**Background**

Builders of packing lines need a robot that hangs over a belt, picks products and sets them into trays or boxes. The work lies in one vertical plane, and products often have to be turned on the way. We want to sell them a two-arm parallel pick robot with a turning tool axis, as mechanics only. They fit their own servo motors and controls. Flexing cables are their commonest cause of stoppages.

**Goals**

- Working width 750 mm, with at least 60 mm of height over the full width and 200 mm in the middle.
- Payload 12 kg with gripper, its centre up to 100 mm below the tool face, accelerated at 2 g: 360 N downward, 240 N sideways.
- The tool face stays level everywhere. It turns without limit, with 25 N m peak and at least 350 rpm.
- Placing within 1 mm.
- After a motor change, zeros are set without measuring equipment.
- If the brakes let go, the arms are caught without metal striking metal.
- No daily or weekly greasing.

**Constraints**

- 100 robots a year; works cost up to 9,000 euros without motors.
- At most 30 kg without motors; fixed head at most 350 mm wide.
- Frame: four M12 bolts on 228 x 200 mm, open in the middle.
- Two main motors: 80 mm pilot, four M6 on 100 mm, shaft 19 x 40 mm, 4.8 N m rated, 14 N m peak, up to 4,000 rpm, with brakes.
- Tool motor: 80 mm frame, 70 mm pilot, four M5 on 90 mm, shaft 19 x 40 mm, 2.4 N m rated, 7 N m peak, 3,000 rpm, 3 kg.
- Tool face to ISO 9409-1-50-4-M6.
- Dry hall, 5 to 40 °C, carton dust, wiped down.

**Design reasoning**

**Reach, and how far each joint may go**

Two motors in the head each swing an upper arm, and two forearms meet at a platform. The 350 mm limit on the head settles the shoulders. I put them 185 mm apart, which leaves room for two 110 mm gearbox flanges and gives a plate 318 mm wide. At 250 mm apart the same margins would need 383 mm.

With 290 mm upper arms, 502 mm forearms and platform pivots 134 mm apart, the pivots cover the full 750 mm from 420 to 490 mm below the shoulders. At the lower corner the far elbow opens to 103° and its shoulder is 79° down. With 450 mm forearms that elbow would open to 116°, nearer to straight, where the arm loses its hold on the platform. The shoulders therefore swing from 20° above the horizontal to 80° below.

**Turning a tool that hangs on moving arms**

The obvious place for the tool motor is the platform. That adds 3 kg of motor and about 1.4 kg of gearbox to a 12 kg payload, and a power cable that flexes at every pick. I keep the motor in the head and send its torque down a telescopic shaft with a universal joint at each end. No motor cable moves. A gripper's air hose is left to the buyer, and it needs a rotary joint if the tool is to turn without limit. The two inner yokes are in phase, so the joints' speed errors cancel.

At the end of the stroke the shaft leans atan(375/407) = 43°. The tool's 25 N m becomes 25/cos 43° = 34 N m in the shaft. A stock 13 mm ball spline is rated at 39 N m static. With the joints' bending couple I estimate that 0.96 of the rating is used, so the drive's limit must never go above 25 N m. An acetal ring at the shaft's tip steadies it in the tube and takes part of the bending.

The telescope also dictates the stops. If both arms could reach their shoulder stops together, the joints would come 292 mm apart at the top and 769 mm at the bottom. A two-part telescope can't more than double its length. So the elbows get stops of their own, which touch at 55.5° and 106°. That is with the joints 400 and 632 mm apart, while the telescope can slide from 387 to 685 mm.

**Keeping the platform level**

Two parallelograms in series hold the platform's attitude: head, upper rods, bell cranks on the left elbow, lower rods, platform. The cranks have two 100 mm arms at right angles. If the upper pin stood upright over the elbow, a fully lowered arm would leave it a lever of 100 x sin 10° = 17 mm. I tilt the crank by 21.5°, and 52 mm remains.

I estimate 430 N in each rod when the set is doubled in front and behind. The largest bearing that fits the 19 mm rod eye, 8 x 16 x 5, then has a static safety of about 1.65. A single set in front would halve that to 0.83, so the rods are doubled.

**Shoulders**

A ratio of 32 turns 4,000 rpm into 125 rpm, or 750° a second. I estimate 48 N m at a shoulder at rest and 146 N m at 2 g. A catalogue planetary gearbox with 100 N m rated and 200 N m peak covers both, and the buyer's drive is limited to 200. The motor's 4.8 N m gives 154 N m through this ratio, so the gearbox sets the continuous limit.

Gearboxes without backlash would place better, but the cost target speaks against them. Three arcminutes at 290 mm is 0.25 mm at the elbow, which suits placing within 1 mm. The tool gearbox has one stage of 7:1, which gives 429 rpm and 16.8 N m from the motor's rated torque; the gearbox is rated at 15 N m and 25 peak.

Each gearbox's own bearing pair carries its arm. A pilot centres the arm's hub on the output and a diamond pin clocks it. The pin is pressed into the hub on the bench, so no press force reaches the gearbox. Seven M6 screws carry the torque.

**Arms and hinges**

The upper arms are 65 x 61 mm carbon tubes and the forearms 44 x 40 mm, bonded onto spigots of 7075 aluminium. Aluminium tubes of the same size would add 0.4 kg to the four. The elbow lies 22 mm below the arm's centre line, so that the forearm folds further.

The arms alone resist loads across the plane, so the hinge bearings sit wide apart: 59 mm between centres at the elbows and 112 mm at the platform. Play here would show at the tool. Two graded shims per hinge take it out, whatever the pieces' tolerances, and a locknut at 40 N m clamps the stack. The bearings are sealed, with a lip seal inside each.

**Stops and zeros**

Each shoulder hub has a horn that swings between two polyurethane buffers. The elbows have a bonded buffer and a harder pad. For zeroing, a 5 mm pin goes through the front plate into each horn with the shoulder at 30°, and a 4 mm pin goes through the tool flange into the platform.

**Made for a hundred a year**

At this volume and cost I don't want patterns or dies. Plates, hubs, cheeks and elbows are milled from stock; axles, yokes and rod fittings start on the lathe. Shapes follow from that: pockets have cutter radii, and the eyes are flats and outlines cut from turned blanks. Both elbow housings are alike, and so are both forearms and all eight rod eyes.

The head plates are 20 mm 6061. In steel the pair would add about 7 kg and take the robot past 30 kg. Yokes, drive stub and tool flange are nickel-plated 42CrMo4, because the needle cups are pressed into the yokes and the hexagons carry the tool torque. Gearboxes, ball spline, bearings, seals and carbon tubes are bought.

**Assembly and service**

The front plate takes lugs, bridge, stops, gearboxes and adapters. Telescope and platform are built together on the bench and hung from the tool gearbox. The arms are bolted on, then the forearms slide between the hinge sleeves and the axles go in from the front. Rear plate, cranks and rods come last. Two clamp screws and one screw in the tool face free the whole telescope. The rear plate ends 34 mm above the shoulders, so a key reaches the upper clamp screw beneath it.

**Check against the brief**

- Width and height: met, 750 mm with 70 mm of height at the edges (60 asked), and 232 mm in the middle (200 asked).
- 12 kg at 2 g: to be tested. The estimates are 146 of 200 N m at the shoulders and 1.65 static safety in the rod bearings.
- Level tool face: met by the linkage's geometry; what play and flex add under load is to be tested.
- Tool axis: endless turning and 429 rpm (350 asked) are met. 25 N m isn't shown: there is almost no reserve in the spline, and the 0.96 rests on my estimate of the bending couple. That couple, and the nut's life on its 21 N m dynamic rating, have to be worked out before release; if either falls short, a larger spline must go in.
- Placing within 1 mm: to be tested. Gear backlash counts, and I expect the tool axis to lose about 0.2°.
- Zeros without measuring: met, with three pins; a gripper that covers the pin hole in the tool face has to come off first.
- Brakes let go: missed at full speed; a fall from rest is to be tested. Only polyurethane meets the metal, but I estimate up to 9 kN on an elbow buffer, more than the static rating of that elbow's two bearings, about 7.4 kN together. After such a fall the instructions have these bearings checked for play and rough running before the robot works again, and replaced if they show either. That doesn't cure the overload: the elbow buffers need more travel, or the bearings a higher rating, before the fall is tested. The stops are not sized for full speed; the controller has to keep the work area inside them. The lower corners of the work area bring a shoulder within 2° of its stop, too near to halt from full speed. I therefore make a safety-rated limit that slows the arms towards the stops, to a speed these can bear, a condition of sale. That speed and the stopping distance have to be worked out before release; the model doesn't have them yet.
- Greasing: bearings are sealed; the spline nut's interval is to be tested.
- Dust, wiping and 5 to 40 °C: to be tested. Bearings and spline nut are sealed, but the spline shaft is bare.
- Mass: met, about 24 of 30 kg by estimate.
- Head width: met, 318 of 350 mm.
- Frame, motor and tool faces: met. The lugs take four M12 on 228 x 200 mm. The main adapters have an 80 mm pilot and four M6 on 100 mm, the tool adapter 70 mm and four M5 on 90 mm, and all three gearboxes' clamping hubs take a 19 x 40 mm shaft. The tool face has four M6 on 50 mm.
- Cost: not costed; the works cost has to be added up against the 9,000 euros before release. Planetary gearboxes, a stock spline, repeated pieces and no tooling serve it.

Without motors nothing holds the arms up, and they hang on the elbow buffers. The buyer's brakes hold them in use, but at a motor change an arm could drop on the fitter. The instructions therefore say that no motor comes off until the platform has been let down to hang on the elbow buffers or rest on a firm support.

design.py (build123d, millimetres) builds the pieces and their assembly, and ends with product, the parts list, where each made piece names the folder of its shop programs. Its other words: bodies: what moves as one, the first standing still; joins: how the copies of a body hold; joints: a tree, each at 0 in the pose drawn; stops: copies that meet at the end of a range; loops: pins that close a linkage; couples: gears, screws, belts and cables; order: each copy with the way it comes from, and how far; show: about six seconds of the product at work; stands: false if it is held, hung or bolted down; mounted: what a wall, door or bench holds; carries: the load of its use; yearly: how many are made in a year; spec: the ratings, loads, sizes and flows of such a product; tools: tool points with their payload. Part 1 of 4:

FILE: design.py
"""Two-arm parallel pick robot: 750 mm working width, 12 kg payload, with a tool axis through a telescope.

It hangs from a frame and is sold as mechanics: the buyer's three servo motors go on the adapters.
Flat pieces and links are built with their hinge axes along Z; Z then points to the robot's front.
"""
import math

from build123d import *


# ---------------------------------------------------------------- linkage
SHOULDER_X = 92.5
HUB_NECK, ARM_TUBE_LENGTH, ELBOW_NECK = 66, 184, 39
ARM_REACH = HUB_NECK + ARM_TUBE_LENGTH + ELBOW_NECK
ELBOW_DROP = 22  # the elbow axis lies below the tube's centre line
FOREARM = 502
PIVOT_X = 67  # platform pivots, each side of the tool axis
CRANK_ARM, CRANK_TILT = 100, 21.5
LEFT_TILT, RIGHT_TILT = 0, 23.4  # upper arm tubes below the horizontal, as drawn
RAISED, LOWERED = -20, 80  # shoulder-to-elbow line below the horizontal, on the buffers
FOLDED, OPENED = 55.5, 106  # angle within an elbow where its pad and its buffer first touch
ARM_TUBE, FOREARM_TUBE, ROD_TUBE, SHAFT_TUBE = (65, 61), (44, 40), (15, 13), (20, 17)  # outside, bore
BOND = 0.3  # epoxy gap on the diameter
LEAD, SMALL_LEAD = 0.5, 0.3  # lead-in chamfers
PRESS, SEAL_PRESS = 0.02, 0.2  # bearing seats in aluminium are bored N7, dowel holes reamed under size; a seal's rubber case is over size

# ---------------------------------------------------------------- head
PLATE_HALF, PLATE_TOP, PLATE_BOTTOM, PLATE_T = 159, 125, 66, 20
PLATE_BREAK = 0.5  # radius on the plates' upper corners
PLATE_GAP = 48  # inner faces of the plates from the arms' plane
REAR_HALF, REAR_BOTTOM, REAR_CORNER = 155, 34, 20  # a key reaches the drive yoke's screw under the rear plate
SPACER_AT, POST_AT = (110, 78.5), (37, -43.5)
BIG_SINK, BIG_SINK_DEPTH = 19, 12.5  # counterbores of the M12 screws
LUG_SINK, SHELF_SINK = (14, 8.5), (11, 6.5)  # diameter and depth of counterbores
DOWEL, SMALL_DOWEL, SLIP, LUG_DOWEL_DEPTH = 6, 5, 0.05, 11  # a dowel is pressed into one piece and slips into the other
POST_PILOT, POST_SEAT, POST_SPIGOT, POST_FOOT, POST_D = 24, 2, 1.8, 11, 29.9
BUFFER_D, BUFFER_BORE, BUFFER_LENGTH = 44, 30, 18  # the 7 thick wall gives 3, which is 2.5 degrees of arm
SPACER_THREAD = 28
COVER_HOLE, MARK_HOLE, MARK_D, MARK_DEPTH = (150, 55.5), (69, 55.5), 2, 4
OPTION_ROW, OPTION_PITCH = 35.5, 22.25  # five holes: an M5 for options, two dowels of the bridge, two for the mastering pin
MASTER_PIN, MASTER_DEPTH, MASTER_ANGLE = 5, 6, 30  # a pin through the plate drops into a hub's horn at this shoulder angle
BRIDGE_SCREW_X, BRIDGE_SCREW_Z = 29.5, (24.5, 88.5)
LUG_X, LUG_WIDTH, LUG_REACH, LUG_T, LUG_CORNER, LUG_ROOT, LUG_LAND = 114, 52, 50, 21, 12, 7, 1
LUG_BOLT, LUG_SCREW_X, LUG_DOWEL_X, LUG_THREAD = 32, 19, 6, 16  # ceiling face: four M12 on 228 x 200
LUG_Z = PLATE_TOP - LUG_T / 2
FRAME_DOWEL_X, FRAME_DOWEL, FRAME_DOWEL_DEPTH = 60, 8, 14  # in the mounting face
LABEL, LABEL_Z = (44, 35, 0.5), -23.5
BRIDGE_HALF, BRIDGE_WALL, BRIDGE_BOTTOM, BRIDGE_TOP, BRIDGE_RELIEF = 46, 8, 17, 96, 88
BRIDGE_NECK, BRIDGE_STEP, BRIDGE_BLEND = 37, (-19.5, -14.5), 8.5  # its front is narrower, so that horns and mastering pins pass
SHELF_TOP, SHELF_T, SHELF_SCREW_X, SHELF_THREAD, BRIDGE_SINK = 65, 12, 30, 13, 2.5
SHELF_Z = SHELF_TOP - SHELF_T / 2

# ---------------------------------------------------------------- main gearboxes, along Z from the flange's seat
FLANGE_D, FLANGE_T, FLANGE_SEAT, FLANGE_CIRCLE, FLANGE_SCREWS = 110, 7, 110.8, 100, 16
GEAR_PILOT, GEAR_WAIST, GEAR_BODY, GEAR_NOSE, GEAR_SPLIT, GEAR_END = 90, 82, 88, -21, 35, 69
OUTPUT_FACE, OUTPUT_D, OUTPUT_RECESS, OUTPUT_CIRCLE = -26, 63, 31.5, 50  # ISO 9409-1 size 50, with seven M6 and a dowel
OUTPUT_BEARING, OUTPUT_BEARING_Z = (60, 78, 10), (-14, 22)  # a preloaded angular-contact pair, drawn as plain ball bearings
INPUT_BEARING, INPUT_BEARING_Z = (25, 47, 12), 52
# Planetary stages: module, teeth of sun, planet and ring, planets, pin, where the teeth begin, their width
OUTPUT_STAGE = dict(module=1, sun=24, planet=24, ring=72, planets=4, pin=10, z=0, width=18)
INPUT_STAGE = dict(module=0.8, sun=12, planet=36, ring=84, planets=3, pin=8, z=39.1, width=9)
TOOL_STAGE = dict(module=0.6, sun=12, planet=30, ring=72, planets=3, pin=6, z=0, width=10)
# Both motor faces are those of usual AC servos. Main: 80 pilot, 4 x M6 on 100, shaft 19 x 40. Tool, 80 frame: 70 pilot, 4 x M5 on 90, shaft 19 x 40
MAIN_ADAPTER = dict(square=89, thick=25, pilot=80, bore=46, motor_circle=100, motor_screw=6, circle=80, seat=60, port=(-14.5, 12))
TOOL_ADAPTER = dict(square=80, thick=28, pilot=70, bore=46, motor_circle=90, motor_screw=5, circle=60, seat=50, port=(-14.5, 12))
ADAPTER_CORNER, ADAPTER_RECESS, ADAPTER_SEAT, ADAPTER_THREAD, PORT_D = 3, 4, 2.5, 13, 9
ADAPTER_SINK_D, ADAPTER_GRIP, ADAPTER_TURN = 8, 16, 30
MAIN_CLAMP = dict(d=39, bore=19, z=72, length=17, floor=53)
TOOL_CLAMP = dict(d=39, bore=19, z=39, length=17, floor=23)

# ---------------------------------------------------------------- tool gearbox, along Z from its flange's seat
TOOL_FLANGE_D, TOOL_FLANGE_T, TOOL_FLANGE_CIRCLE, TOOL_PILOT, TOOL_BODY, TOOL_NOSE, TOOL_END = 86, 4, 79, 64, 70, -16, 36
TOOL_FACE, TOOL_RECESS, TOOL_CIRCLE = -19.5, 20, 31.5  # ISO 9409-1-31.5-4-M5
TOOL_BEARING, TOOL_BEARING_Z = (40, 52, 7), (-11, 14)
TOOL_INPUT_BEARING, TOOL_INPUT_BEARING_Z = (25, 42, 9), 24
STUB_FLANGE_D, STUB_FLANGE_T, STUB_PILOT, STUB_SINK_D, STUB_SINK = 46, 10, 3, 9, 5.2

# ---------------------------------------------------------------- pins at the gearboxes' outputs
# A pilot centres each shoulder hub and the drive stub, and a diamond pin clocks it. The pin is pressed to its shoulder on the bench, its lands
# square to the radius. Its head slips into the output's H7 hole (ISO 9409-1), so no press force reaches a gearbox's bearings.
HUB_PIN, STUB_PIN = (6, 4), (5, 3)  # head and shank; the larger is DIN 6321 form C
DIAMOND_HEAD, DIAMOND_SHANK, DIAMOND_LAND, DIAMOND_FLANK = 7, 6, 1, 30

# ---------------------------------------------------------------- arms and main hinges
HUB_FACE = PLATE_GAP + PLATE_T - FLANGE_T + OUTPUT_FACE
HUB_R, HUB_END, HUB_FLOOR, HUB_POCKET, HUB_PILOT, HUB_CENTRE = 36, 52, 12, 62, 4, 20
HORN_R, HORN_T = 75, 14  # a hub's horn swings between two buffers
SPIGOT, SPIGOT_LEAD, ARM_HOLLOW, HUB_HOLLOW_END = 35, 1, 54, 38
ELBOW_R, ELBOW_HALF, ELBOW_SHOULDER, ELBOW_FILLET = 29, 34, 30, 5
ELBOW_CREASE, ELBOW_BEVEL, ELBOW_TOP = 30, 30, ELBOW_DROP + ARM_TUBE[0] / 2 + LEAD  # above the crease each side leans in by the bevel's angle
FORK_HALF, FORK_FLOOR, ELBOW_HOLLOW_END = 17.5, 18.5, 48
# A ledge in each elbow's fork carries a buffer above and a pad below: length from the hinge outward, height, width
ELBOW_BUFFER, ELBOW_PAD = (18, 20, 25), (10, 3, 25)
NEST_TILT, NEST_FLOOR, NEST_START, NEST_END, NEST_CORNER = 20, 8, 21, 45, 8.5  # the buffer's pocket leans along the horn's path
PAD_SEAT, PAD_START, PAD_END, PAD_CORNER = 6, 21, 34.5, 6.5
ELBOW_MARK, CLIP_D, CLIP_DEPTH = (-24.5, 26), 3, 4
HINGE_BEARING, HINGE_SEAL, HINGE_LIP = (20, 37, 9), (25, 37, 7), 33
ELBOW_SEAL, ELBOW_SEAL_DEPTH, ELBOW_LIP = (25, 33, 4), 14, 28  # bearing and seal each stop on a shoulder
# Two graded shims set each hinge. The fitter draws its inner rings together with 200 N and gauges their span; he picks shims that centre the eye
# and fill that span within 0.02, plus what the nut squeezes out of the stack (0.03 at an elbow, 0.08 at the platform).
HINGE_SHIM, SHIM_SEAT = (20.1, 28, 1), (28.2, 0.5)  # each lies in a recess of the eye
HINGE_PLAY = 0.05  # the usual end play that this takes out of a bearing
CAP_D, CAP_BORE, CAP_T, CAP_CIRCLE, CAP_THREAD, CAP_PLAY = 55, 33, 2.5, 45, 6.5, 0.2
AXLE_D, AXLE_HEAD, AXLE_HEAD_T, AXLE_SOCKET_DEPTH = 19.98, 23, 2.5, 10
AXLE_THREAD, AXLE_CREST, AXLE_THREAD_LENGTH, AXLE_TAIL = 20, 19.9, 9, 7  # M20 x 1 for a locknut DIN 981 KM4
ELBOW_AXLE_BORE, PLATFORM_AXLE_BORE, SLEEVE_D, SLEEVE_BORE = 14, 12, 25, 20.1
END_NECK, END_HALF, END_EYE, END_BULGE, END_FILLET, END_HOLLOW, END_HOLLOW_END = 53, 16, 16, 54, 5, 34, 52
END_FLARE, END_NOTCH, END_HEEL = (48, 27), (35, 3), 7
KNUCKLE_D, KNUCKLE_STEP, KNUCKLE_NOSE, KNUCKLE_FILLET = 58, 16, 33, 5.5  # the blank swells again to hold the horn
HORN_LAND, TOOTH_LAND, TOOTH_BACK = 2.5, 1, 28.5  # horn and tooth of a knuckle stay inside the elbow's fork

# ---------------------------------------------------------------- levelling linkage
CRANK_IN, CRANK_T, CRANK_HUB, CRANK_BAR, CRANK_TOP_BOSS, CRANK_LOW_BOSS = 56, 10, 22, 7, 10.5, 7.5
CRANK_OUTER_EDGE, CRANK_INNER_EDGE, CRANK_CLIP = 102.5, 93.8, (85, 6)  # edges of the top bar, where they cut the arms
CRANK_BEARING, CRANK_LIP = (12, 28, 8), 25
CRANK_CAP_D, CRANK_CAP_BORE, CRANK_CAP_T, CRANK_CAP_CIRCLE, CRANK_CAP_TURN = 42, 23, 2, 34, 9
CRANK_AXLE_NECK, CRANK_JOURNAL, CRANK_AXLE_THREAD = 16, 11.99, 14
CRANK_AXLE_AF, CRANK_AXLE_HEX = 19, 12  # a hexagon on its head, behind the front crank
TIE_D, TIE_THREAD, TIE_SCALLOP, TIE_WEB = 20, 11, 34, 9  # the scallop clears the lowered upper arm
TIE_DOWEL, TIE_DOWEL_X, TIE_DOWEL_DEPTH = (3, 10), -6.5, 6.5  # keeps the scallop toward the arm
UPPER_ROD_PLANE, LOWER_ROD_PLANE = 81, 52  # the upper front rod passes 1.5 over the gearbox's screws
ROD_BEARING, EYE_R, EYE_HALF, EYE_NECK, EYE_SPIGOT, EYE_BULGE, EYE_FILLET, EYE_LIP = (8, 16, 5), 9.5, 3.5, 28, 20, 21, 3, 14
EYE_FLARE, EYE_NOTCH, EYE_FLAT_START, EYE_HEEL = (25, 17), (15.5, -0.5), 24.5, 9.5
PIN_D, PIN_HEAD, PIN_LENGTH, PIN_THREAD, PIN_SOCKET, PIN_SOCKET_DEPTH = 6, 9, 17.4, 8.5, 3, 3
COLLAR_D, COLLAR_T, ROD_BORE = 10, 1.5, 6.02  # what bears on a rod bearing's inner ring, and its bore for pin or bolt
BUSH_SPIGOT, BUSH_PRESS, STAND_SPIGOT = 2.3, 0.005, 4.7  # in the inner ring, the bush k5
ROD_WIDTH = ROD_BEARING[2] + 2 * COLLAR_T
STAND_D, STAND_SEAT, STAND_FOOT = 14, 2, 5
STAND_LENGTH = UPPER_ROD_PLANE - ROD_BEARING[2] / 2 - CRANK_IN - CRANK_T
BOLT_AF, BOLT_HEX, BOLT_DOME, BOLT_LENGTH, BOLT_THREAD = 13, 4.5, 3.5, 35.5, 9.5

# ---------------------------------------------------------------- platform, heights from its pivots
CHEEK_IN, CHEEK_T, CHEEK_R, CHEEK_APEX = 42, 21, 29, 10
WINDOW = [(-42, -11), (42, -11), (42.5, 20), (-18, 24.5), (-42.5, 22)]
WINDOW_CORNER = 6
CHEEK_CLIPS = [(-44.5, 26.5), (-19.5, 31), (44, 21), (44, -24.5)]
EARTH_AT, SMALL_THREAD, PIN_SEAT_THREAD = (-7.5, -23.5), 6, 8.5
SLOT_FLOOR, SLOT_WIDTH, RELIEF_FLOOR, RELIEF_WIDTH, RELIEF_END = 26.5, ROD_WIDTH + 0.06, 33, 16, 10  # for the rod eye
FLOOR_HALF, FLOOR_TOP, FLOOR_SEAT, FLOOR_BOTTOM = 38, -14.5, -20, -31.5
FLOOR_GROOVE, FLOOR_GROOVE_TOP = (41, 65), -29  # the flange's rim turns in it
KEY_NOTCH, KEY_NOTCH_FLOOR = 8, -18  # lets a key reach the tool yoke's screw
TONGUE_TOP, TONGUE_REACH, TONGUE_CORNER, TONGUE_SCREWS, TONGUE_THREAD = -26, 14, 6, (-27, 3, 27), 10.5
TOOL_AXIS_BEARING, FLOOR_LIP = (25, 37, 10), 33  # double-row angular contact, drawn with one row
RETAINER_D, RETAINER_BORE, RETAINER_T, RETAINER_CIRCLE, RETAINER_SCREWS = 60, 33, 2.5, 50, 6
FACE_D, FACE_Z, FACE_T, FACE_RECESS, FACE_RECESS_DEPTH, FACE_CIRCLE = 63, -42, 12, 31.5, 6.2, 50  # ISO 9409-1-50-4-M6
FACE_THREAD, FACE_CORE, FACE_DOWEL_DEPTH = 9.5, 11, 8  # all blind, so that no screw or dowel reaches the platform
FACE_GROOVE, FACE_GROOVE_DEPTH = (28.5, 42.5), 2.5  # round the floor's lip
FACE_MASTER_PIN, FACE_MASTER_AT, FACE_MASTER_DEPTH = 4, (0, 27), 5  # a pin through the flange drops into the floor at A3's zero

# ---------------------------------------------------------------- telescope, yokes along Z from the centre of their cross
CROSS_Z = 13  # lower cross above the platform's pivots; the upper one is level with the shoulders
YOKE_D, YOKE_GAP, YOKE_EAR, YOKE_FLOOR, YOKE_FILLET, GAP_FILLET = 32, 19, 14, 17, 4.5, 3  # a joint bends 53 degrees
CLAMP_D, CLAMP_TAPER, CLAMP_SLIT, CROSS_SLIT, CLAMP_SLIT_Z = 27.5, (19.5, 21), 2, 1.5, 21
CLAMP_SCREW, CLAMP_SEAT, CLAMP_SINK, CLAMP_THREAD_X = (-7.5, 27), 7, 7.4, -4.5
HEXAGON, STUB_AF, STUB_D, STUB_NOTCH = 13, 12.97, 14.8, (4, 1.3)  # the clamp screw lies in the stub's notch, so a yoke can't pull off
DRIVE_YOKE_END, DRIVE_STUB_TIP = SHELF_TOP + TOOL_FACE - STUB_FLANGE_T, 17.5
TOOL_YOKE_END, TOOL_SOCKET_FLOOR, TOOL_HEXAGON_END, TOOL_STUB_TIP = CROSS_Z - FLOOR_SEAT, 21, 22, 22.3
END_SCREW, END_SCREW_HOLE, END_SCREW_SINK = (4, 25), 4.3, 8  # draws the tool yoke onto the flange's bearing
CROSS_BLOCK, CROSS_T, CROSS_CORNER, CROSS_PIN = 18.6, 10, 4, (6, 12)
CROSS_CUP, CUP_BASE = (6.02, 10, 6.5), 0.6  # needle cups; the needles are drawn as a wall
CUP_PRESS, CUP_END_PLAY = 0.03, 0.03  # each thin drawn cup is pressed level with the inside of its ear, and stops so far short of the pin
CROSS_PIN_SEAT = YOKE_GAP / 2 + CROSS_CUP[2] - CUP_BASE - CUP_END_PLAY - CROSS_PIN[1]
SHAFT_HUB, SHAFT_TAPER, SHAFT_YOKE_END, SHAFT_SOCKET_FLOOR, SHAFT_PRESS = 27, (32, 34.5), 37, 19, 0.03
SHAFT_PIN, SHAFT_PIN_Z = (5, 30), 26  # a spring pin in drilled holes, H12: it bears 0.1 of offset between yoke and shaft
TUBE_YOKE_END, TUBE_YOKE_NECK, TUBE_YOKE_TAPER, TUBE_SOCKET = 55, 24, (20, 38), 30
OUTER_LENGTH = 350  # lower cross to the top of the sleeve
SOCKET_D, SOCKET_NECK, SOCKET_LENGTH, SOCKET_TAPER, KEY_SCREW_Z = 32, 25, 73, (43, 57), 23
SLEEVE_SOCKET, TUBE_CLEAR, GLUE_HOLE, GLUE_HOLE_Z, GLUE_TURNS = 33, 17.5, 1.5, 41, range(20, 360, 60)
SPLINE_D, SPLINE_LENGTH, SPLINE_NUT, SPLINE_GROOVE = 13, 355, (24, 36), 2.4  # a stock four-row ball spline of size 13
CIRCLIP_T, CIRCLIP_GROOVE, CIRCLIP_LAND = 1.2, (25.2, 1.3), 1.8  # DIN 472 24 x 1.2 over the nut
NUT_TOP = CIRCLIP_LAND + CIRCLIP_GROOVE[1]
NUT_KEY, NUT_KEYSEAT, NUT_KEYWAY, NUT_KEYWAY_END = (3, 15), 10.5, 13.7, 31  # floor of the nut's keyseat and top of the sleeve's keyway from the axis
KEY_SCREW = (4, 4)
GUIDE_D, GUIDE_BORE, GUIDE_T, STOP_DISC_D, STOP_DISC_T, GUIDE_THREAD = 16.8, 10, 3, 15.5, 2, 13

PITCH = {2.5: 0.45, 3: 0.5, 4: 0.7, 5: 0.8, 6: 1, 8: 1.25, 12: 1.75, 20: 1}
CORE = {2.5: 2.05, 3: 2.5, 4: 3.3, 5: 4.2, 6: 5, 8: 6.8, 12: 10.2}
CLEAR = {2.5: 2.9, 3: 3.4, 4: 4.5, 5: 5.5, 6: 6.6, 8: 9, 12: 13.5}
CAP_HEAD = {3: (5.5, 2.5), 4: (7, 3), 5: (8.5, 4), 6: (10, 5), 8: (13, 6), 12: (18, 10)}  # diameter, key
UP, DOWN = (Align.CENTER, Align.CENTER, Align.MIN), (Align.CENTER, Align.CENTER, Align.MAX)


# ================================================================ features
def polar(radius, angle):
    return Vector(radius * math.cos(math.radians(angle)), radius * math.sin(math.radians(angle)))


def ring_of(circle, count, first=0):
    return [tuple(polar(circle / 2, first + 360 * k / count))[:2] for k in range(count)]


def both(x, y):
    return [(-x, y), (x, y)]


def level(z):
    """A face that looks up."""
    return Plane.XY.offset(z)


def under(points, z):
    """Places on a face that looks down."""
    return [Location((x, y, z), (180, 0, 0)) for x, y in points]


def over(points, z):
    return [(x, y, z) for x, y in points]


def pocket(d, depth):
    Cylinder(d / 2, depth, align=DOWN, mode=Mode.SUBTRACT)


def lead_in(d, size=LEAD):
    Cone(d / 2, d / 2 + size, size, align=DOWN, mode=Mode.SUBTRACT)


def seat_of(bearing):
    return bearing[1] - (PRESS if bearing[1] > 20 else PRESS / 2)


def bearing_seat(bearing, depth, lead=LEAD):
    pocket(seat_of(bearing), depth)
    lead_in(seat_of(bearing), lead)


def tapped(size, depth):
    """A blind thread; its core hole goes two pitches further."""
    pocket(size, depth)
    pocket(CORE[size], depth + 2 * PITCH[size])


def countersunk(size):
    """A through hole for an ISO 10642 screw."""
    Hole(CLEAR[size] / 2)
    lead_in(CLEAR[size], (2.24 * size - CLEAR[size]) / 2)


def section(*points, plane=Plane.XZ):
    """Half a section, to be revolved."""
    with BuildSketch(plane) as half:
        Polygon(*points, align=None)
    return half.sketch


def corners(sketch, *points):
    """The corners of a sketch that lie nearest to these points."""
    return [sketch.vertices().sort_by_distance((*point, 0))[0] for point in points]


def tangent_from(point, radius, way):
    """Where a line from the point touches a circle about the origin; way 1 goes round anticlockwise."""
    turn = math.degrees(math.atan2(point[1], point[0]) + way * math.acos(radius / math.hypot(*point)))
    return tuple(polar(radius, turn))[:2]


def hexagon(across):
    with BuildSketch() as outline:
        RegularPolygon(across / 2, 6, major_radius=False)
    return outline.sketch


def hex_socket(key, z, depth):
    extrude(level(z) * hexagon(key), -depth, mode=Mode.SUBTRACT)


def face_groove(inside, outside, low, high):
    revolve(section((inside / 2, low), (outside / 2, low), (outside / 2, high), (inside / 2, high)), Axis.Z, mode=Mode.SUBTRACT)


def hexagon_stub(place, tip, root):
    """Cuts a stub's six flats, and the notch for the clamp screw; place is the yoke's, on that stub."""
    with BuildSketch() as waste:
        Circle(STUB_D / 2 + 1)
        add(hexagon(STUB_AF), mode=Mode.SUBTRACT)
    extrude(place * (level(tip) * waste.sketch), root - tip, mode=Mode.SUBTRACT)
    with Locations(place * Pos(0, STUB_NOTCH[1] - HEXAGON / 2, CLAMP_SCREW[1])):
        Box(STUB_D, STUB_D / 2, STUB_NOTCH[0], align=(Align.CENTER, Align.MAX, Align.CENTER), mode=Mode.SUBTRACT)


def tube(d, bore, length):
    with BuildPart() as part:
        Cylinder(d / 2, length, align=UP)
        Hole(bore / 2)
    return part.part


UPPER_PIN = polar(CRANK_ARM, 90 + CRANK_TILT)  # from a shoulder or the left elbow
LOWER_PIN = polar(CRANK_ARM, CRANK_TILT)  # from the left elbow or the left platform pivot
UPPER_ARM = math.hypot(ARM_REACH, ELBOW_DROP)
DROP_ANGLE = math.degrees(math.atan2(ELBOW_DROP, ARM_REACH))
SHOULDERS = both(SHOULDER_X, 0)
ROD_SEATS = both(SHOULDER_X - UPPER_PIN.X, UPPER_PIN.Y)  # the linkage may go on either side
FLANGE_HOLES = [(x + u, v) for x, _ in SHOULDERS for u, v in ring_of(FLANGE_CIRCLE, FLANGE_SCREWS)]
LUG_SCREWS = [(x + u, LUG_Z) for x in (-LUG_X, LUG_X) for u in (-LUG_SCREW_X, LUG_SCREW_X)]
LUG_DOWELS = [(x + u, LUG_Z) for x in (-LUG_X, LUG_X) for u in (-LUG_DOWEL_X, LUG_DOWEL_X)]
BRIDGE_SCREWS = [point for z in BRIDGE_SCREW_Z for point in both(BRIDGE_SCREW_X, z)]
BRIDGE_DOWELS = both(OPTION_PITCH, OPTION_ROW)
OPTION_HOLE, MASTER_HOLES = (0, OPTION_ROW), both(2 * OPTION_PITCH, OPTION_ROW)
OUTPUT_DOWEL, *OUTPUT_SCREWS = ring_of(OUTPUT_CIRCLE, 8)
TOOL_DOWEL, TOOL_SCREWS = (TOOL_CIRCLE / 2, 0), ring_of(TOOL_CIRCLE, 4, 45)
TOOL_FLANGE_HOLES = ring_of(TOOL_FLANGE_CIRCLE, 8, 22.5)
CAP_HOLES = ring_of(CAP_CIRCLE, 5, 90)
CRANK_CAP_HOLES = ring_of(CRANK_CAP_CIRCLE, 5, CRANK_CAP_TURN)
RETAINER_HOLES = ring_of(RETAINER_CIRCLE, RETAINER_SCREWS)
FACE_DOWEL, FACE_SCREWS = (FACE_CIRCLE / 2, 0), ring_of(FACE_CIRCLE, 4, 45)
ELBOW_STACK, PLATFORM_STACK = ELBOW_HALF - HINGE_PLAY, CHEEK_IN + CHEEK_T - CAP_T - HINGE_PLAY
SHIM_Z = END_HALF - SHIM_SEAT[1]
SLEEVE_Z = SHIM_Z + HINGE_SHIM[2]
NEST, PAD = Rot(0, 0, -NEST_TILT) * Pos(0, -NEST_FLOOR), Pos(0, -PAD_SEAT)  # the ledge's two faces, on an elbow housing
PIVOTS = both(PIVOT_X, 0)
CHEEK_PIN = (LOWER_PIN.X - PIVOT_X, LOWER_PIN.Y)
TONGUE_Y = CHEEK_IN + TONGUE_REACH / 2
TONGUE_HOLES = [(x, y) for y in (-TONGUE_Y, TONGUE_Y) for x in TONGUE_SCREWS]
TIE_FACING = LOWERED - DROP_ANGLE - 90 - CRANK_TILT  # square to the lowered arm's tube, on the crank
TIE_DOWEL_AT = tuple(Vector(0, CRANK_ARM) + polar(TIE_DOWEL_X, TIE_FACING))[:2]
END_SCREW_SEAT = CROSS_Z - YOKE_FLOOR - END_SCREW[1]
YOKE_ON_FLANGE = Pos(0, 0, CROSS_Z) * Rot(0, 180, 0)
SPLINE_GROOVES = ring_of(SPLINE_D + 0.6, 4, 45)


# ================================================================ head
def plate_outline(half, bottom, corner):
    with BuildSketch() as outline:
        with Locations((0, bottom)):
            Rectangle(2 * half, PLATE_TOP - bottom, align=(Align.CENTER, Align.MIN))
        fillet(outline.vertices().group_by(Axis.Y)[0], corner)
        fillet(outline.vertices().group_by(Axis.Y)[-1], PLATE_BREAK)
    return outline.sketch


def head_holes(posts):
    """What both plates have: seats for posts, lugs and rod bolts, and a dowel hole in the mounting face."""
    with Locations(*over(posts, PLATE_T)):
        CounterBoreHole(CLEAR[12] / 2, BIG_SINK / 2, BIG_SINK_DEPTH)
    with Locations(*under(posts, 0)):
        pocket(POST_PILOT, POST_SEAT)
    with Locations(*under(LUG_SCREWS, 0)):
        CounterBoreHole(CLEAR[8] / 2, LUG_SINK[0] / 2, LUG_SINK[1])
    with Locations(*LUG_DOWELS):
        Hole((DOWEL + SLIP) / 2)
    with Locations(*over(ROD_SEATS, PLATE_T)):
        CounterBoreHole(PIN_D / 2, STAND_D / 2, STAND_SEAT)
    with Locations(Location((FRAME_DOWEL_X, PLATE_TOP, PLATE_T / 2), (-90, 0, 0))):
        pocket(FRAME_DOWEL, FRAME_DOWEL_DEPTH)


def make_front_plate():
    with BuildPart() as plate:
        extrude(plate_outline(PLATE_HALF, -PLATE_BOTTOM, PLATE_BOTTOM), PLATE_T)
        with Locations(*over(SHOULDERS, PLATE_T)):
            CounterBoreHole(GEAR_PILOT / 2, FLANGE_SEAT / 2, FLANGE_T)
        with Locations(*over(SHOULDERS, PLATE_T - FLANGE_T)):
            lead_in(GEAR_PILOT)
        with Locations(*FLANGE_HOLES):
            Hole(4 / 2)
        head_holes(both(*SPACER_AT) + both(*POST_AT))
        with Locations(*BRIDGE_SCREWS):
            Hole(6 / 2)
        with Locations(*BRIDGE_DOWELS):
            Hole((SMALL_DOWEL - PRESS) / 2)
        with Locations(OPTION_HOLE):
            Hole(5 / 2)
        with Locations(*MASTER_HOLES):
            Hole(MASTER_PIN / 2)
        with Locations(*both(*COVER_HOLE)):
            Hole(8 / 2)
        with Locations(*over(both(*MARK_HOLE), PLATE_T)):
            pocket(MARK_D, MARK_DEPTH)
    return plate.part


def make_rear_plate():
    with BuildPart() as plate:
        extrude(plate_outline(REAR_HALF, REAR_BOTTOM, REAR_CORNER), PLATE_T)
        head_holes(both(*SPACER_AT))
        with Locations(*over(both(SHELF_SCREW_X, SHELF_Z), PLATE_T)):
            CounterBoreHole(CLEAR[6] / 2, SHELF_SINK[0] / 2, SHELF_SINK[1])
    return plate.part


def lug_outline():
    foot = LUG_WIDTH / 2 + LUG_ROOT + LUG_LAND
    with BuildSketch() as outline:
        Rectangle(LUG_WIDTH, LUG_REACH, align=(Align.CENTER, Align.MAX))
        Rectangle(2 * foot, LUG_LAND, align=(Align.CENTER, Align.MAX))
        fillet(corners(outline, *both(LUG_WIDTH / 2, -LUG_REACH)), LUG_CORNER)
        fillet(corners(outline, *both(LUG_WIDTH / 2, -LUG_LAND)), LUG_ROOT)
    return outline.sketch


def make_mounting_lug():
    with BuildPart() as lug:
        extrude(lug_outline(), LUG_T / 2, both=True)
        with Locations((0, -LUG_BOLT)):
            Hole(CLEAR[12] / 2)
        with Locations(Location((0, 0, 0), (-90, 0, 0))):
            with Locations(*both(LUG_SCREW_X, 0)):
                tapped(8, LUG_THREAD)
            with Locations(*both(LUG_DOWEL_X, 0)):
                pocket(DOWEL - PRESS, LUG_DOWEL_DEPTH)
    return lug.part


def post_profile(length):
    """Pilot, foot and the neck that a buffer is bonded on. Z = 0 bears on the front plate."""
    pilot, foot, neck = POST_PILOT / 2 - 0.02, BUFFER_D / 2, POST_D / 2
    return [(0, -POST_SPIGOT), (pilot - LEAD, -POST_SPIGOT), (pilot, LEAD - POST_SPIGOT), (pilot, 0), (foot - LEAD, 0), (foot, LEAD), (foot, POST_FOOT),
            (neck, POST_FOOT), (neck, length - LEAD), (neck - LEAD, length)]


def make_head_spacer():
    """Joins the plates, and carries the buffer that stops a lowered arm."""
    pilot, length = POST_PILOT / 2 - 0.02, 2 * PLATE_GAP
    end = length + POST_SPIGOT
    with BuildPart() as spacer:
        revolve(section(*post_profile(length), (pilot, length), (pilot, end - LEAD), (pilot - LEAD, end), (0, end)), Axis.Z)
        with Locations((0, 0, end), *under([(0, 0)], -POST_SPIGOT)):
            tapped(12, SPACER_THREAD)
    return spacer.part


def make_stop_post():
    """Carries the buffer that stops a raised arm, and ends short of the telescope's plane."""
    with BuildPart() as post:
        revolve(section(*post_profile(POST_FOOT + BUFFER_LENGTH), (0, POST_FOOT + BUFFER_LENGTH)), Axis.Z)
        Hole(12 / 2)
    return post.part


def shelf_outline():
    side = [(BRIDGE_NECK, -PLATE_GAP), (BRIDGE_NECK, BRIDGE_STEP[0]), (BRIDGE_HALF, BRIDGE_STEP[1]), (BRIDGE_HALF, PLATE_GAP)]
    with BuildSketch() as outline:
        Polygon(*side, *[(-x, y) for x, y in reversed(side)], align=None)
        fillet(corners(outline, *both(*side[1])), BRIDGE_BLEND)
    return outline.sketch


def make_bridge():
    """Carries the tool gearbox between the plates; built upright about the point midway between the shoulders."""
    with BuildPart() as bridge:
        extrude(level(SHELF_TOP) * shelf_outline(), -SHELF_T)
        with Locations((0, -PLATE_GAP + BRIDGE_WALL / 2, BRIDGE_BOTTOM)):
            Box(2 * BRIDGE_NECK, BRIDGE_WALL, BRIDGE_TOP - BRIDGE_BOTTOM, align=UP)
        with Locations((0, 0, BRIDGE_TOP)):
            pocket(BRIDGE_RELIEF, BRIDGE_TOP - SHELF_TOP)
        with Locations((0, 0, SHELF_TOP)):
            pocket(TOOL_PILOT, SHELF_T)
            lead_in(TOOL_PILOT)
            with Locations(*TOOL_FLANGE_HOLES):
                pocket(4, SHELF_T)
        with Locations(*[Location((x, BRIDGE_WALL - PLATE_GAP, z), (-90, 0, 0)) for x, z in BRIDGE_SCREWS]):
            pocket(CLEAR[6], BRIDGE_WALL)
            pocket(SHELF_SINK[0], BRIDGE_SINK)
        with Locations(*[Location((x, BRIDGE_WALL - PLATE_GAP, z), (-90, 0, 0)) for x, z in BRIDGE_DOWELS]):
            pocket(SMALL_DOWEL + SLIP, BRIDGE_WALL)
        with Locations(*[Location((x, PLATE_GAP, z), (-90, 0, 0)) for x, z in both(SHELF_SCREW_X, SHELF_Z)]):
            tapped(6, SHELF_THREAD)
    return bridge.part


def make_rating_plate():
    with BuildPart() as plate:
        Box(*LABEL, align=UP)
    return plate.part


def adapter_outline(square):
    with BuildSketch() as outline:
        Rectangle(square, square)
        chamfer(outline.vertices(), ADAPTER_CORNER)
    return outline.sketch


def adapter(square, thick, pilot, bore, motor_circle, motor_screw, circle, seat, port):
    """Fits the buyer's motor to a gearbox. A key reaches the clamp screw through the port."""
    with BuildPart() as plate:
        extrude(adapter_outline(square), thick)
        with Locations((0, 0, thick)):
            CounterBoreHole(bore / 2, pilot / 2, ADAPTER_RECESS)
            lead_in(pilot)
            with Locations(*ring_of(motor_circle, 4, 45)):
                tapped(motor_screw, ADAPTER_THREAD)
            with Locations(*ring_of(circle, 4, ADAPTER_TURN)):
                CounterBoreHole(CLEAR[4] / 2, ADAPTER_SINK_D / 2, thick - ADAPTER_GRIP)
        with Locations(*under([(0, 0)], 0)):
            pocket(seat, ADAPTER_SEAT)
            lead_in(seat)
        with Locations(Location((port[0], -square / 2, port[1]), (90, 0, 0))):
            pocket(PORT_D, square / 2)
    return plate.part


def make_motor_adapter():
    return adapter(**MAIN_ADAPTER)


def make_tool_motor_adapter():
    return adapter(**TOOL_ADAPTER)


# ================================================================ upper arms
def on_hub(point, swing):
    """Where a point of the front plate lies on the right hub, with the arm at this shoulder angle."""
    return (Vector(*point) - Vector(SHOULDER_X, 0)).rotate(Axis.Z, swing - DROP_ANGLE)


def hub_outline():
    with BuildSketch() as outline:
        Circle(HUB_R)
        Rectangle(HUB_END, 2 * HUB_R, align=(Align.MIN, Align.CENTER))
    return outline.sketch


def horn_outline():
    """The horn has a saddle on each flank, which meets a buffer about 65 from the shoulder axis."""
    upper, lower = on_hub(SPACER_AT, LOWERED), on_hub(POST_AT, RAISED)
    upper_heel, lower_heel = (tuple(centre * (1 - BUFFER_D / 2 / centre.length))[:2] for centre in (upper, lower))
    with BuildSketch() as outline:
        Polygon((0, 0), tangent_from(upper_heel, HUB_R, -1), upper_heel, upper, upper + lower, lower, lower_heel, tangent_from(lower_heel, HUB_R, 1), align=None)
        Circle(HORN_R, mode=Mode.INTERSECT)
        with Locations(upper, lower):
            Circle(BUFFER_D / 2, mode=Mode.SUBTRACT)
        add(hub_outline())
    return outline.sketch


def make_right_shoulder_hub():
    """Bolts to the gearbox output."""
    spigot, end = (ARM_TUBE[1] - BOND) / 2, HUB_NECK + SPIGOT
    with BuildPart() as hub:
        extrude(hub_outline(), HUB_FACE, both=True)
        extrude(level(HUB_FACE) * horn_outline(), -HORN_T)
        revolve(section((HUB_END - 3, 0), (HUB_END - 3, ARM_TUBE[0] / 2), (HUB_NECK, ARM_TUBE[0] / 2), (HUB_NECK, spigot),
                        (end - SPIGOT_LEAD, spigot), (end, spigot - SPIGOT_LEAD), (end, 0), plane=Plane.XY), Axis.X)
        with Locations((0, 0, HUB_FACE)):
            Cylinder(OUTPUT_RECESS / 2 - 0.01, HUB_PILOT, align=UP)
        chamfer(hub.faces().sort_by(Axis.Z)[-1].edges(), LEAD)
        with Locations(Location((end, 0, 0), (0, 90, 0))):
            pocket(ARM_HOLLOW, end - HUB_HOLLOW_END)
        with Locations(*under([(0, 0)], -HUB_FACE)):
            CounterBoreHole(HUB_CENTRE / 2, HUB_POCKET / 2, 2 * HUB_FACE - HUB_FLOOR)
        with Locations(*over(OUTPUT_SCREWS, HUB_FACE)):
            pocket(CLEAR[6], HUB_FLOOR)
        with Locations((*OUTPUT_DOWEL, HUB_FACE)):
            pocket(HUB_PIN[1] - PRESS, HUB_FLOOR)
        with Locations(on_hub(MASTER_HOLES[1], MASTER_ANGLE) + Vector(0, 0, HUB_FACE)):
            pocket(MASTER_PIN, MASTER_DEPTH)
    return hub.part


def make_left_shoulder_hub():
    with BuildPart() as hub:
        add(make_right_shoulder_hub())
        mirror(about=Plane.XZ, mode=Mode.REPLACE)
    return hub.part


def elbow_outline():
    """Seen along the elbow axis: from the collar round the bearing seat."""
    top, bottom = ELBOW_TOP, ELBOW_DROP - ARM_TUBE[0] / 2 - LEAD
    upper, lower, start = (1 - ELBOW_SHOULDER, top), (3 - ELBOW_NECK, bottom), -ELBOW_NECK - SPIGOT
    with BuildSketch() as outline:
        with BuildLine():
            Polyline(tangent_from(upper, ELBOW_R, -1), upper, (start, top), (start, bottom), lower, tangent_from(lower, ELBOW_R, 1))
            ThreePointArc(tangent_from(lower, ELBOW_R, 1), (ELBOW_R, 0), tangent_from(upper, ELBOW_R, -1))
        make_face()
        fillet(corners(outline, upper), 8)
    return outline.sketch


def elbow_section():
    """Seen along the tube: two flat sides under a bevelled crown."""
    rise = ELBOW_TOP + 5 - ELBOW_CREASE
    side = [(-ELBOW_R - 2, ELBOW_HALF), (ELBOW_CREASE, ELBOW_HALF), (ELBOW_CREASE + rise, ELBOW_HALF - rise * math.tan(math.radians(ELBOW_BEVEL)))]
    with BuildSketch() as outline:
        Polygon(*[(x, -y) for x, y in side], *reversed(side), align=None)
    return outline.sketch


def ledge_pocket(end, corner):
    """A pocket between an elbow's ears, seen square to its floor."""
    with BuildSketch() as outline:
        with Locations((-end, 0)):
            RectangleRounded(end + ELBOW_R, 2 * FORK_HALF, corner, align=(Align.MIN, Align.CENTER))
    return outline.sketch


def make_elbow_housing():
    spigot, collar, start = (ARM_TUBE[1] - BOND) / 2, ARM_TUBE[0] / 2, -ELBOW_NECK - SPIGOT
    with BuildPart() as elbow:
        with BuildSketch(Plane(origin=(0, ELBOW_DROP, 0))) as half:
            Polygon((start, 0), (ELBOW_R + 1, 0), (ELBOW_R + 1, 70), (-ELBOW_SHOULDER, 70), (-ELBOW_SHOULDER, collar), (-ELBOW_NECK, collar),
                    (-ELBOW_NECK, spigot), (start + SPIGOT_LEAD, spigot), (start, spigot - SPIGOT_LEAD), align=None)
            fillet(corners(half, (-ELBOW_SHOULDER, collar)), ELBOW_FILLET)
        revolve(axis=Axis((0, ELBOW_DROP, 0), (1, 0, 0)))
        extrude(Plane.YZ * elbow_section(), 100, both=True, mode=Mode.INTERSECT)
        extrude(elbow_outline(), 50, both=True, mode=Mode.INTERSECT)
        with Locations((-FORK_FLOOR, 0)):
            Box(100, 200, 2 * FORK_HALF, align=(Align.MIN, Align.CENTER, Align.CENTER), mode=Mode.SUBTRACT)
        extrude(NEST * Rot(-90, 0, 0) * ledge_pocket(NEST_END, NEST_CORNER), 2 * ELBOW_TOP, mode=Mode.SUBTRACT)
        extrude(PAD * Rot(90, 0, 0) * ledge_pocket(PAD_END, PAD_CORNER), ELBOW_R, mode=Mode.SUBTRACT)
        with Locations(Location((start, ELBOW_DROP, 0), (0, -90, 0))):
            pocket(ARM_HOLLOW, -start - ELBOW_HOLLOW_END)
        Hole(ELBOW_LIP / 2)
        with Locations((0, 0, ELBOW_HALF), *under([(0, 0)], -ELBOW_HALF)):
            bearing_seat(HINGE_BEARING, HINGE_BEARING[2])
            pocket(seat_of(ELBOW_SEAL), ELBOW_SEAL_DEPTH)
        with Locations((0, 0, ELBOW_HALF - HINGE_BEARING[2]), *under([(0, 0)], HINGE_BEARING[2] - ELBOW_HALF)):
            lead_in(seat_of(ELBOW_SEAL), SMALL_LEAD)
        with Locations(*over(CAP_HOLES, ELBOW_HALF), *under(CAP_HOLES, -ELBOW_HALF)):
            tapped(3, CAP_THREAD)
        with Locations(*over([ELBOW_MARK], ELBOW_HALF), *under([ELBOW_MARK], -ELBOW_HALF)):
            pocket(CLIP_D, CLIP_DEPTH)
    return elbow.part


def cap_blank(d, bore, thick):
    with BuildPart() as ring:
        Cylinder(d / 2, thick, align=UP)
        Hole(bore / 2)
        chamfer(ring.edges().filter_by(GeomType.CIRCLE).group_by(Axis.Z)[-1], SMALL_LEAD)
    return ring.part


def cap(d, bore, thick, holes, screw):
    """Holds a bearing's outer ring."""
    with BuildPart() as ring:
        add(cap_blank(d, bore, thick))
        with Locations(*over(holes, thick)):
            countersunk(screw)
    return ring.part


def make_elbow_cap():
    return cap(CAP_D, CAP_BORE, CAP_T, CAP_HOLES, 3)


def make_platform_cap():
    return make_elbow_cap()


# ================================================================ forearms and their axles
def fitting_blank(tube_size, neck, spigot_length, flare, bulge, nose):
    """The turned blank of a tube end, along X: spigot, collar, and a swelling that holds the cranked eye."""
    spigot, collar, start = (tube_size[1] - BOND) / 2, tube_size[0] / 2, -neck - spigot_length
    with BuildPart() as blank:
        revolve(section((start, 0), (nose, 0), (nose, bulge / 2), (-flare[1], bulge / 2), (-flare[0], collar), (-neck, collar),
                        (-neck, spigot), (start + LEAD, spigot), (start, spigot - LEAD), plane=Plane.XY), Axis.X)
    return blank.part


def flats(start, half, radius):
    """What two flats take off a blank, seen across it; they run out in a radius."""
    with BuildSketch(Plane.XZ) as waste:
        with Locations((-start, half)):
            Rectangle(100, 30, align=(Align.MIN, Align.MIN))
        fillet(corners(waste, (-start, half)), radius)
        mirror(about=Plane.XZ)
    return waste.sketch


def forearm_end_blank(nose=END_EYE + 1):
    with BuildPart() as blank:
        add(fitting_blank(FOREARM_TUBE, END_NECK, SPIGOT, END_FLARE, END_BULGE, nose))
        with Locations(Location((-END_NECK - SPIGOT, 0, 0), (0, -90, 0))):
            pocket(END_HOLLOW, END_NECK + SPIGOT - END_HOLLOW_END)
    return blank.part


def forearm_end_outline():
    """A gooseneck: the notch on the inner side lets the hinge fold."""
    wide, start, notch, heel = END_BULGE / 2 + 1, -END_NECK - SPIGOT, (-END_NOTCH[0], END_NOTCH[1]), (END_HEEL, -END_BULGE / 2 - 1)
    rim = (1 - END_NECK, FOREARM_TUBE[0] / 2 + LEAD)
    with BuildSketch() as outline:
        with BuildLine():
            Polyline(tangent_from(notch, END_EYE, -1), notch, rim, (start, rim[1]), (start, -wide), heel, tangent_from(heel, END_EYE, 1))
            ThreePointArc(tangent_from(heel, END_EYE, 1), (END_EYE, 0), tangent_from(notch, END_EYE, -1))
        make_face()
        fillet(corners(outline, notch), 6.5)
        fillet(corners(outline, heel), 6)
    return outline.sketch


def forearm_eye(outline):
    """Cuts a blank to its gooseneck, with the axle's bore and a seat for a shim on each side."""
    extrude(outline, 30, both=True, mode=Mode.INTERSECT)
    extrude(flats(END_FLARE[0], END_HALF, END_FILLET), 40, both=True, mode=Mode.SUBTRACT)
    Hole(HINGE_BEARING[0] / 2)
    with Locations((0, 0, END_HALF), *under([(0, 0)], -END_HALF)):
        pocket(*SHIM_SEAT)
    with Locations((0, 0, SHIM_Z), *under([(0, 0)], -SHIM_Z)):
        lead_in(HINGE_BEARING[0], SMALL_LEAD)


def make_forearm_end():
    """A forearm's end at the platform."""
    with BuildPart() as end:
        add(forearm_end_blank())
        forearm_eye(forearm_end_outline())
    return end.part


def on_knuckle(place, x, y, bend):
    """Where a point over a face of the elbow's ledge lies on the knuckle, with this angle within the elbow."""
    return tuple((Rot(0, 0, DROP_ANGLE - bend) * place * Pos(x, y)).position)[:2]


def forearm_knuckle_blank():
    swell = (KNUCKLE_D - END_BULGE) / 2
    with BuildPart() as blank:
        add(forearm_end_blank(KNUCKLE_STEP))
        revolve(section((KNUCKLE_STEP, 0), (KNUCKLE_NOSE, 0), (KNUCKLE_NOSE, KNUCKLE_D / 2), (KNUCKLE_STEP + swell, KNUCKLE_D / 2), (KNUCKLE_STEP, END_BULGE / 2),
                        plane=Plane.XY), Axis.X)
    return blank.part


def forearm_knuckle_outline():
    """The gooseneck, with a horn that meets the buffer as the elbow opens, and a tooth that meets the pad as it folds."""
    horn_end, tooth_end = -NEST_START - ELBOW_BUFFER[0], -PAD_START - ELBOW_PAD[0]
    horn = [on_knuckle(NEST, x, ELBOW_BUFFER[1] + y, OPENED) for x, y in ((horn_end, HORN_LAND), (horn_end, 0), (0, 0))]
    tooth = [on_knuckle(PAD, x, -ELBOW_PAD[1] - y, FOLDED) for x, y in ((0, 0), (tooth_end, 0), (tooth_end, TOOTH_LAND))]
    start, heel, rim = -END_NECK - SPIGOT, (END_HEEL, -END_BULGE / 2 - 1), (1 - END_NECK, FOREARM_TUBE[0] / 2 + LEAD)
    notch = (-TOOTH_BACK, END_NOTCH[1] - (END_NOTCH[0] - TOOTH_BACK) * (rim[1] - END_NOTCH[1]) / (-rim[0] - END_NOTCH[0]))
    crown = tangent_from(horn[0], END_BULGE / 2, -1)
    with BuildSketch() as outline:
        Polygon(*horn, *tooth, notch, rim, (start, rim[1]), (start, heel[1]), heel, crown, align=None)
        Circle(END_EYE)
        fillet(outline.vertices().filter_by(lambda v: abs(math.hypot(v.X, v.Y) - END_EYE) < 0.01), KNUCKLE_FILLET)
        fillet(corners(outline, notch), KNUCKLE_FILLET)
        fillet(corners(outline, heel, crown), 6)
    return outline.sketch


def make_forearm_knuckle():
    """A forearm's end at the elbow."""
    with BuildPart() as knuckle:
        add(forearm_knuckle_blank())
        forearm_eye(forearm_knuckle_outline())
    return knuckle.part


def axle_profile(half):
    """From the threaded tail to the head. Head and nut clamp both inner rings, sleeves, shims and the eye; half: to an inner ring's outer face."""
    tail, crest, seat, head, top = -half - AXLE_TAIL, AXLE_CREST / 2, AXLE_D / 2, AXLE_HEAD / 2, half + AXLE_HEAD_T
    return [(crest - 0.7, tail), (crest, tail + 0.7), (crest, tail + AXLE_THREAD_LENGTH), (seat, tail + AXLE_THREAD_LENGTH + LEAD), (seat, half), (head, half),
            (head, top - LEAD), (head - LEAD, top)]


def axle_blank(half, bore):
    tail, top = -half - AXLE_TAIL, half + AXLE_HEAD_T
    with BuildPart() as axle:
        revolve(section((0, tail), *axle_profile(half), (0, top)), Axis.Z)
        Hole(bore / 2)
        with Locations((0, 0, top), *under([(0, 0)], tail)):
            lead_in(bore)
    return axle.part

def socket_axle(half, bore):
    """A key holds it while its nut is tightened to 40 N m."""
    with BuildPart() as axle:
        add(axle_blank(half, bore))
        hex_socket(bore, half + AXLE_HEAD_T, AXLE_SOCKET_DEPTH)
    return axle.part


def make_elbow_axle():
    return socket_axle(ELBOW_STACK, ELBOW_AXLE_BORE)


def make_platform_axle():
    return socket_axle(PLATFORM_STACK, PLATFORM_AXLE_BORE)


def crank_axle_blank():
    collar, head = CRANK_AXLE_AF / 2 / math.cos(math.radians(30)) + 0.2, ELBOW_STACK + AXLE_HEAD_T
    shoulder, end, neck, journal = CRANK_IN + CRANK_T - CRANK_BEARING[2], CRANK_IN + CRANK_T - 0.3, CRANK_AXLE_NECK / 2, CRANK_JOURNAL / 2
    stub = [(neck, shoulder), (journal, shoulder), (journal, end - LEAD), (journal - LEAD, end), (0, end)]
    with BuildPart() as axle:
        revolve(section(*[(r, -z) for r, z in reversed(stub)], (neck, -ELBOW_STACK - AXLE_TAIL), *axle_profile(ELBOW_STACK)[:-2], (AXLE_HEAD / 2, head),
                        (collar, head), (collar, head + CRANK_AXLE_HEX - 1), (CRANK_AXLE_AF / 2 - SMALL_LEAD, head + CRANK_AXLE_HEX), (neck, head + CRANK_AXLE_HEX), *stub), Axis.Z)
        with Locations((0, 0, end), *under([(0, 0)], -end)):
            tapped(6, CRANK_AXLE_THREAD)
    return axle.part


def make_crank_axle():
    """The left elbow's axle runs on to carry the bell cranks. A socket or spanner holds its hexagon while its nut is tightened to 40 N m."""
    with BuildPart() as axle:
        add(crank_axle_blank())
        with BuildSketch(level(ELBOW_STACK + AXLE_HEAD_T)):
            Circle(AXLE_HEAD / 2 + 1)
            RegularPolygon(CRANK_AXLE_AF / 2, 6, major_radius=False, mode=Mode.SUBTRACT)
        extrude(amount=CRANK_AXLE_HEX, mode=Mode.SUBTRACT)
    return axle.part


def sleeve(half):
    """From a shim to a bearing's inner ring; the seal's lip runs on it."""
    with BuildPart() as part:
        Cylinder(SLEEVE_D / 2, half - HINGE_BEARING[2] - SLEEVE_Z, align=UP)
        chamfer(part.edges().filter_by(GeomType.CIRCLE), LEAD)
        Hole(SLEEVE_BORE / 2)
    return part.part


def make_elbow_sleeve():
    return sleeve(ELBOW_STACK)


def make_platform_sleeve():
    return sleeve(PLATFORM_STACK)


# ================================================================ bell cranks and rods
def crank_outline():
    """A truss with its lower pin on X and its upper pin on Y."""
    edge = -CRANK_BAR / 2
    far = CRANK_OUTER_EDGE - edge
    with BuildSketch() as outline:
        Polygon((edge, edge), (CRANK_ARM, edge), (CRANK_ARM, CRANK_OUTER_EDGE - CRANK_ARM), (CRANK_OUTER_EDGE - CRANK_ARM, CRANK_ARM), (edge, CRANK_ARM), align=None)
        Circle(CRANK_HUB)
        with Locations((CRANK_ARM, 0)):
            Circle(CRANK_LOW_BOSS)
        with Locations((0, CRANK_ARM)):
            Circle(CRANK_TOP_BOSS)
        fillet(outline.vertices().filter_by(lambda v: 0 < max(v.X, v.Y) < far - 7 and min(v.X, v.Y) > -5), 18)
    return outline.sketch


def crank_windows():
    edge = CRANK_BAR / 2
    with BuildSketch() as windows:
        Polygon((edge, edge), (CRANK_INNER_EDGE - edge, edge), (edge, CRANK_INNER_EDGE - edge), align=None)
        Rectangle(200, CRANK_BAR, rotation=45, mode=Mode.SUBTRACT)
        Circle(CRANK_HUB + 1, mode=Mode.SUBTRACT)
        fillet(corners(windows, (CRANK_ARM, 0), (0, CRANK_ARM)), 8.5)
        fillet(corners(windows, (50, 44), (44, 50)), 5.5)
        fillet(windows.vertices().filter_by(lambda v: math.hypot(v.X, v.Y) < CRANK_HUB + 2), 4.2)
    return windows.sketch


def make_front_crank():
    with BuildPart() as crank:
        extrude(crank_outline(), CRANK_T)
        extrude(crank_windows(), CRANK_T, mode=Mode.SUBTRACT)
        with Locations((0, 0, CRANK_T)):
            Hole(CRANK_LIP / 2)
            bearing_seat(CRANK_BEARING, CRANK_BEARING[2], SMALL_LEAD)
            with Locations(*CRANK_CAP_HOLES):
                Hole(2.5 / 2)
            with Locations((CRANK_ARM, 0), (0, CRANK_ARM)):
                Hole(PIN_D / 2)
            with Locations((CRANK_ARM, 0)):
                lead_in(PIN_D, (PIN_HEAD - PIN_D) / 2)
            with Locations(CRANK_CLIP, CRANK_CLIP[::-1]):
                pocket(CLIP_D, CLIP_DEPTH)
        with Locations(*under([TIE_DOWEL_AT], 0)):
            pocket(TIE_DOWEL[0] + SLIP, TIE_DOWEL[1] / 2)
    return crank.part


def make_rear_crank():
    with BuildPart() as crank:
        add(make_front_crank())
        mirror(about=Plane.XY, mode=Mode.REPLACE)
    return crank.part


def make_crank_cap():
    return cap(CRANK_CAP_D, CRANK_CAP_BORE, CRANK_CAP_T, CRANK_CAP_HOLES, 2.5)


def crank_tie_blank():
    with BuildPart() as blank:
        Cylinder(TIE_D / 2, 2 * CRANK_IN)
        chamfer(blank.edges().filter_by(GeomType.CIRCLE), SMALL_LEAD)
        with Locations((0, 0, CRANK_IN), *under([(0, 0)], -CRANK_IN)):
            tapped(6, TIE_THREAD)
    return blank.part


def scallop_outline():
    with BuildSketch(Plane.XZ) as outline:
        with Locations((TIE_WEB - TIE_D / 2 + TIE_SCALLOP, 0)):
            Circle(TIE_SCALLOP)
    return outline.sketch


def make_crank_tie():
    """Joins the cranks' upper corners."""
    with BuildPart() as tie:
        add(crank_tie_blank())
        extrude(scallop_outline(), TIE_D, both=True, mode=Mode.SUBTRACT)
        with Locations((TIE_DOWEL_X, 0, CRANK_IN)):
            pocket(TIE_DOWEL[0] - PRESS, TIE_DOWEL_DEPTH)
    return tie.part


def rod_eye_blank():
    return fitting_blank(ROD_TUBE, EYE_NECK, EYE_SPIGOT, EYE_FLARE, EYE_BULGE, EYE_R + 1)


def rod_eye_outline():
    start, notch = -EYE_NECK - EYE_SPIGOT, (-EYE_NOTCH[0], EYE_NOTCH[1])
    rim, heel = (-EYE_FLARE[0], ROD_TUBE[0] / 2 + LEAD), (-EYE_FLARE[1], -EYE_HEEL)
    with BuildSketch() as outline:
        with BuildLine():
            Polyline(tangent_from(notch, EYE_R, -1), notch, rim, (start, rim[1]), (start, heel[1]), heel, tangent_from(heel, EYE_R, 1))
            ThreePointArc(tangent_from(heel, EYE_R, 1), (EYE_R, 0), tangent_from(notch, EYE_R, -1))
        make_face()
        fillet(corners(outline, notch), 3.5)
    return outline.sketch


def make_rod_eye():
    with BuildPart() as eye:
        add(rod_eye_blank())
        extrude(rod_eye_outline(), 10, both=True, mode=Mode.INTERSECT)
        extrude(flats(EYE_FLAT_START, EYE_HALF, EYE_FILLET), 15, both=True, mode=Mode.SUBTRACT)
        with Locations((0, 0, EYE_HALF)):
            Hole(EYE_LIP / 2)
            bearing_seat(ROD_BEARING, EYE_HALF + ROD_BEARING[2] / 2, SMALL_LEAD)
    return eye.part


def rod_bolt_blank():
    """Z = 0 is the shoulder that bears on the bearing's inner ring."""
    shank, head, top = PIN_D / 2 - 0.005, BOLT_AF / 2 / math.cos(math.radians(30)) - 0.3, COLLAR_T + BOLT_HEX
    with BuildPart() as bolt:
        with BuildSketch(Plane.XZ):
            with BuildLine():
                Polyline((0, top + BOLT_DOME), (0, -BOLT_LENGTH), (shank - 0.7, -BOLT_LENGTH), (shank, 0.7 - BOLT_LENGTH), (shank, 0), (COLLAR_D / 2, 0),
                         (COLLAR_D / 2, COLLAR_T), (head, COLLAR_T), (head, top - LEAD), (BOLT_AF / 2 - 0.3, top))
                TangentArc((0, top + BOLT_DOME), (BOLT_AF / 2 - 0.3, top), tangent=(1, 0))
            make_face()
        revolve(axis=Axis.Z)
    return bolt.part


def make_rod_bolt():
    with BuildPart() as bolt:
        add(rod_bolt_blank())
        with BuildSketch():
            RegularPolygon(BOLT_AF / 2, 6, major_radius=False)
        extrude(amount=BOLT_LENGTH + 1, both=True, mode=Mode.INTERSECT)
    return bolt.part


def make_rod_stand():
    """Holds an upper rod clear of the plate or the crank; the bearing sits on its spigot."""
    foot, bore, spigot, end = STAND_D / 2 - 0.05, ROD_BORE / 2, ROD_BEARING[0] / 2 - 0.005, STAND_LENGTH + STAND_SPIGOT
    with BuildPart() as stand:
        revolve(section((bore, 0), (foot - LEAD, 0), (foot, LEAD), (foot, STAND_FOOT), (COLLAR_D / 2, STAND_LENGTH - COLLAR_T), (COLLAR_D / 2, STAND_LENGTH),
                        (spigot, STAND_LENGTH), (spigot, end - SMALL_LEAD), (spigot - SMALL_LEAD, end), (bore, end)), Axis.Z)
    return stand.part


def make_rod_bush():
    """Two are pressed into each lower rod bearing; their chamfers lead the eye into the cheek's slot. Z = 0 bears on the inner ring."""
    spigot, collar = (ROD_BEARING[0] + BUSH_PRESS) / 2, COLLAR_D / 2
    with BuildPart() as bush:
        revolve(section((0, -BUSH_SPIGOT), (spigot - SMALL_LEAD, -BUSH_SPIGOT), (spigot, SMALL_LEAD - BUSH_SPIGOT), (spigot, 0), (collar, 0),
                        (collar, COLLAR_T - LEAD), (collar - LEAD, COLLAR_T), (0, COLLAR_T)), Axis.Z)
        Hole(ROD_BORE / 2)
        with Locations((0, 0, COLLAR_T)):
            lead_in(ROD_BORE, SMALL_LEAD)
    return bush.part


def rod_pin_blank():
    """A countersunk sleeve bolt: a screw from the other side draws it tight."""
    shank = PIN_D / 2 - 0.005
    with BuildPart() as pin:
        revolve(section((0, 0), (0, -PIN_LENGTH), (shank - SMALL_LEAD, -PIN_LENGTH), (shank, SMALL_LEAD - PIN_LENGTH), (shank, shank - PIN_HEAD / 2),
                        (PIN_HEAD / 2 - 0.2, -0.2), (PIN_HEAD / 2 - 0.2, 0)), Axis.Z)
        pocket(PIN_SOCKET, PIN_SOCKET_DEPTH + 1)
        with Locations(*under([(0, 0)], -PIN_LENGTH)):
            tapped(4, PIN_THREAD)
    return pin.part
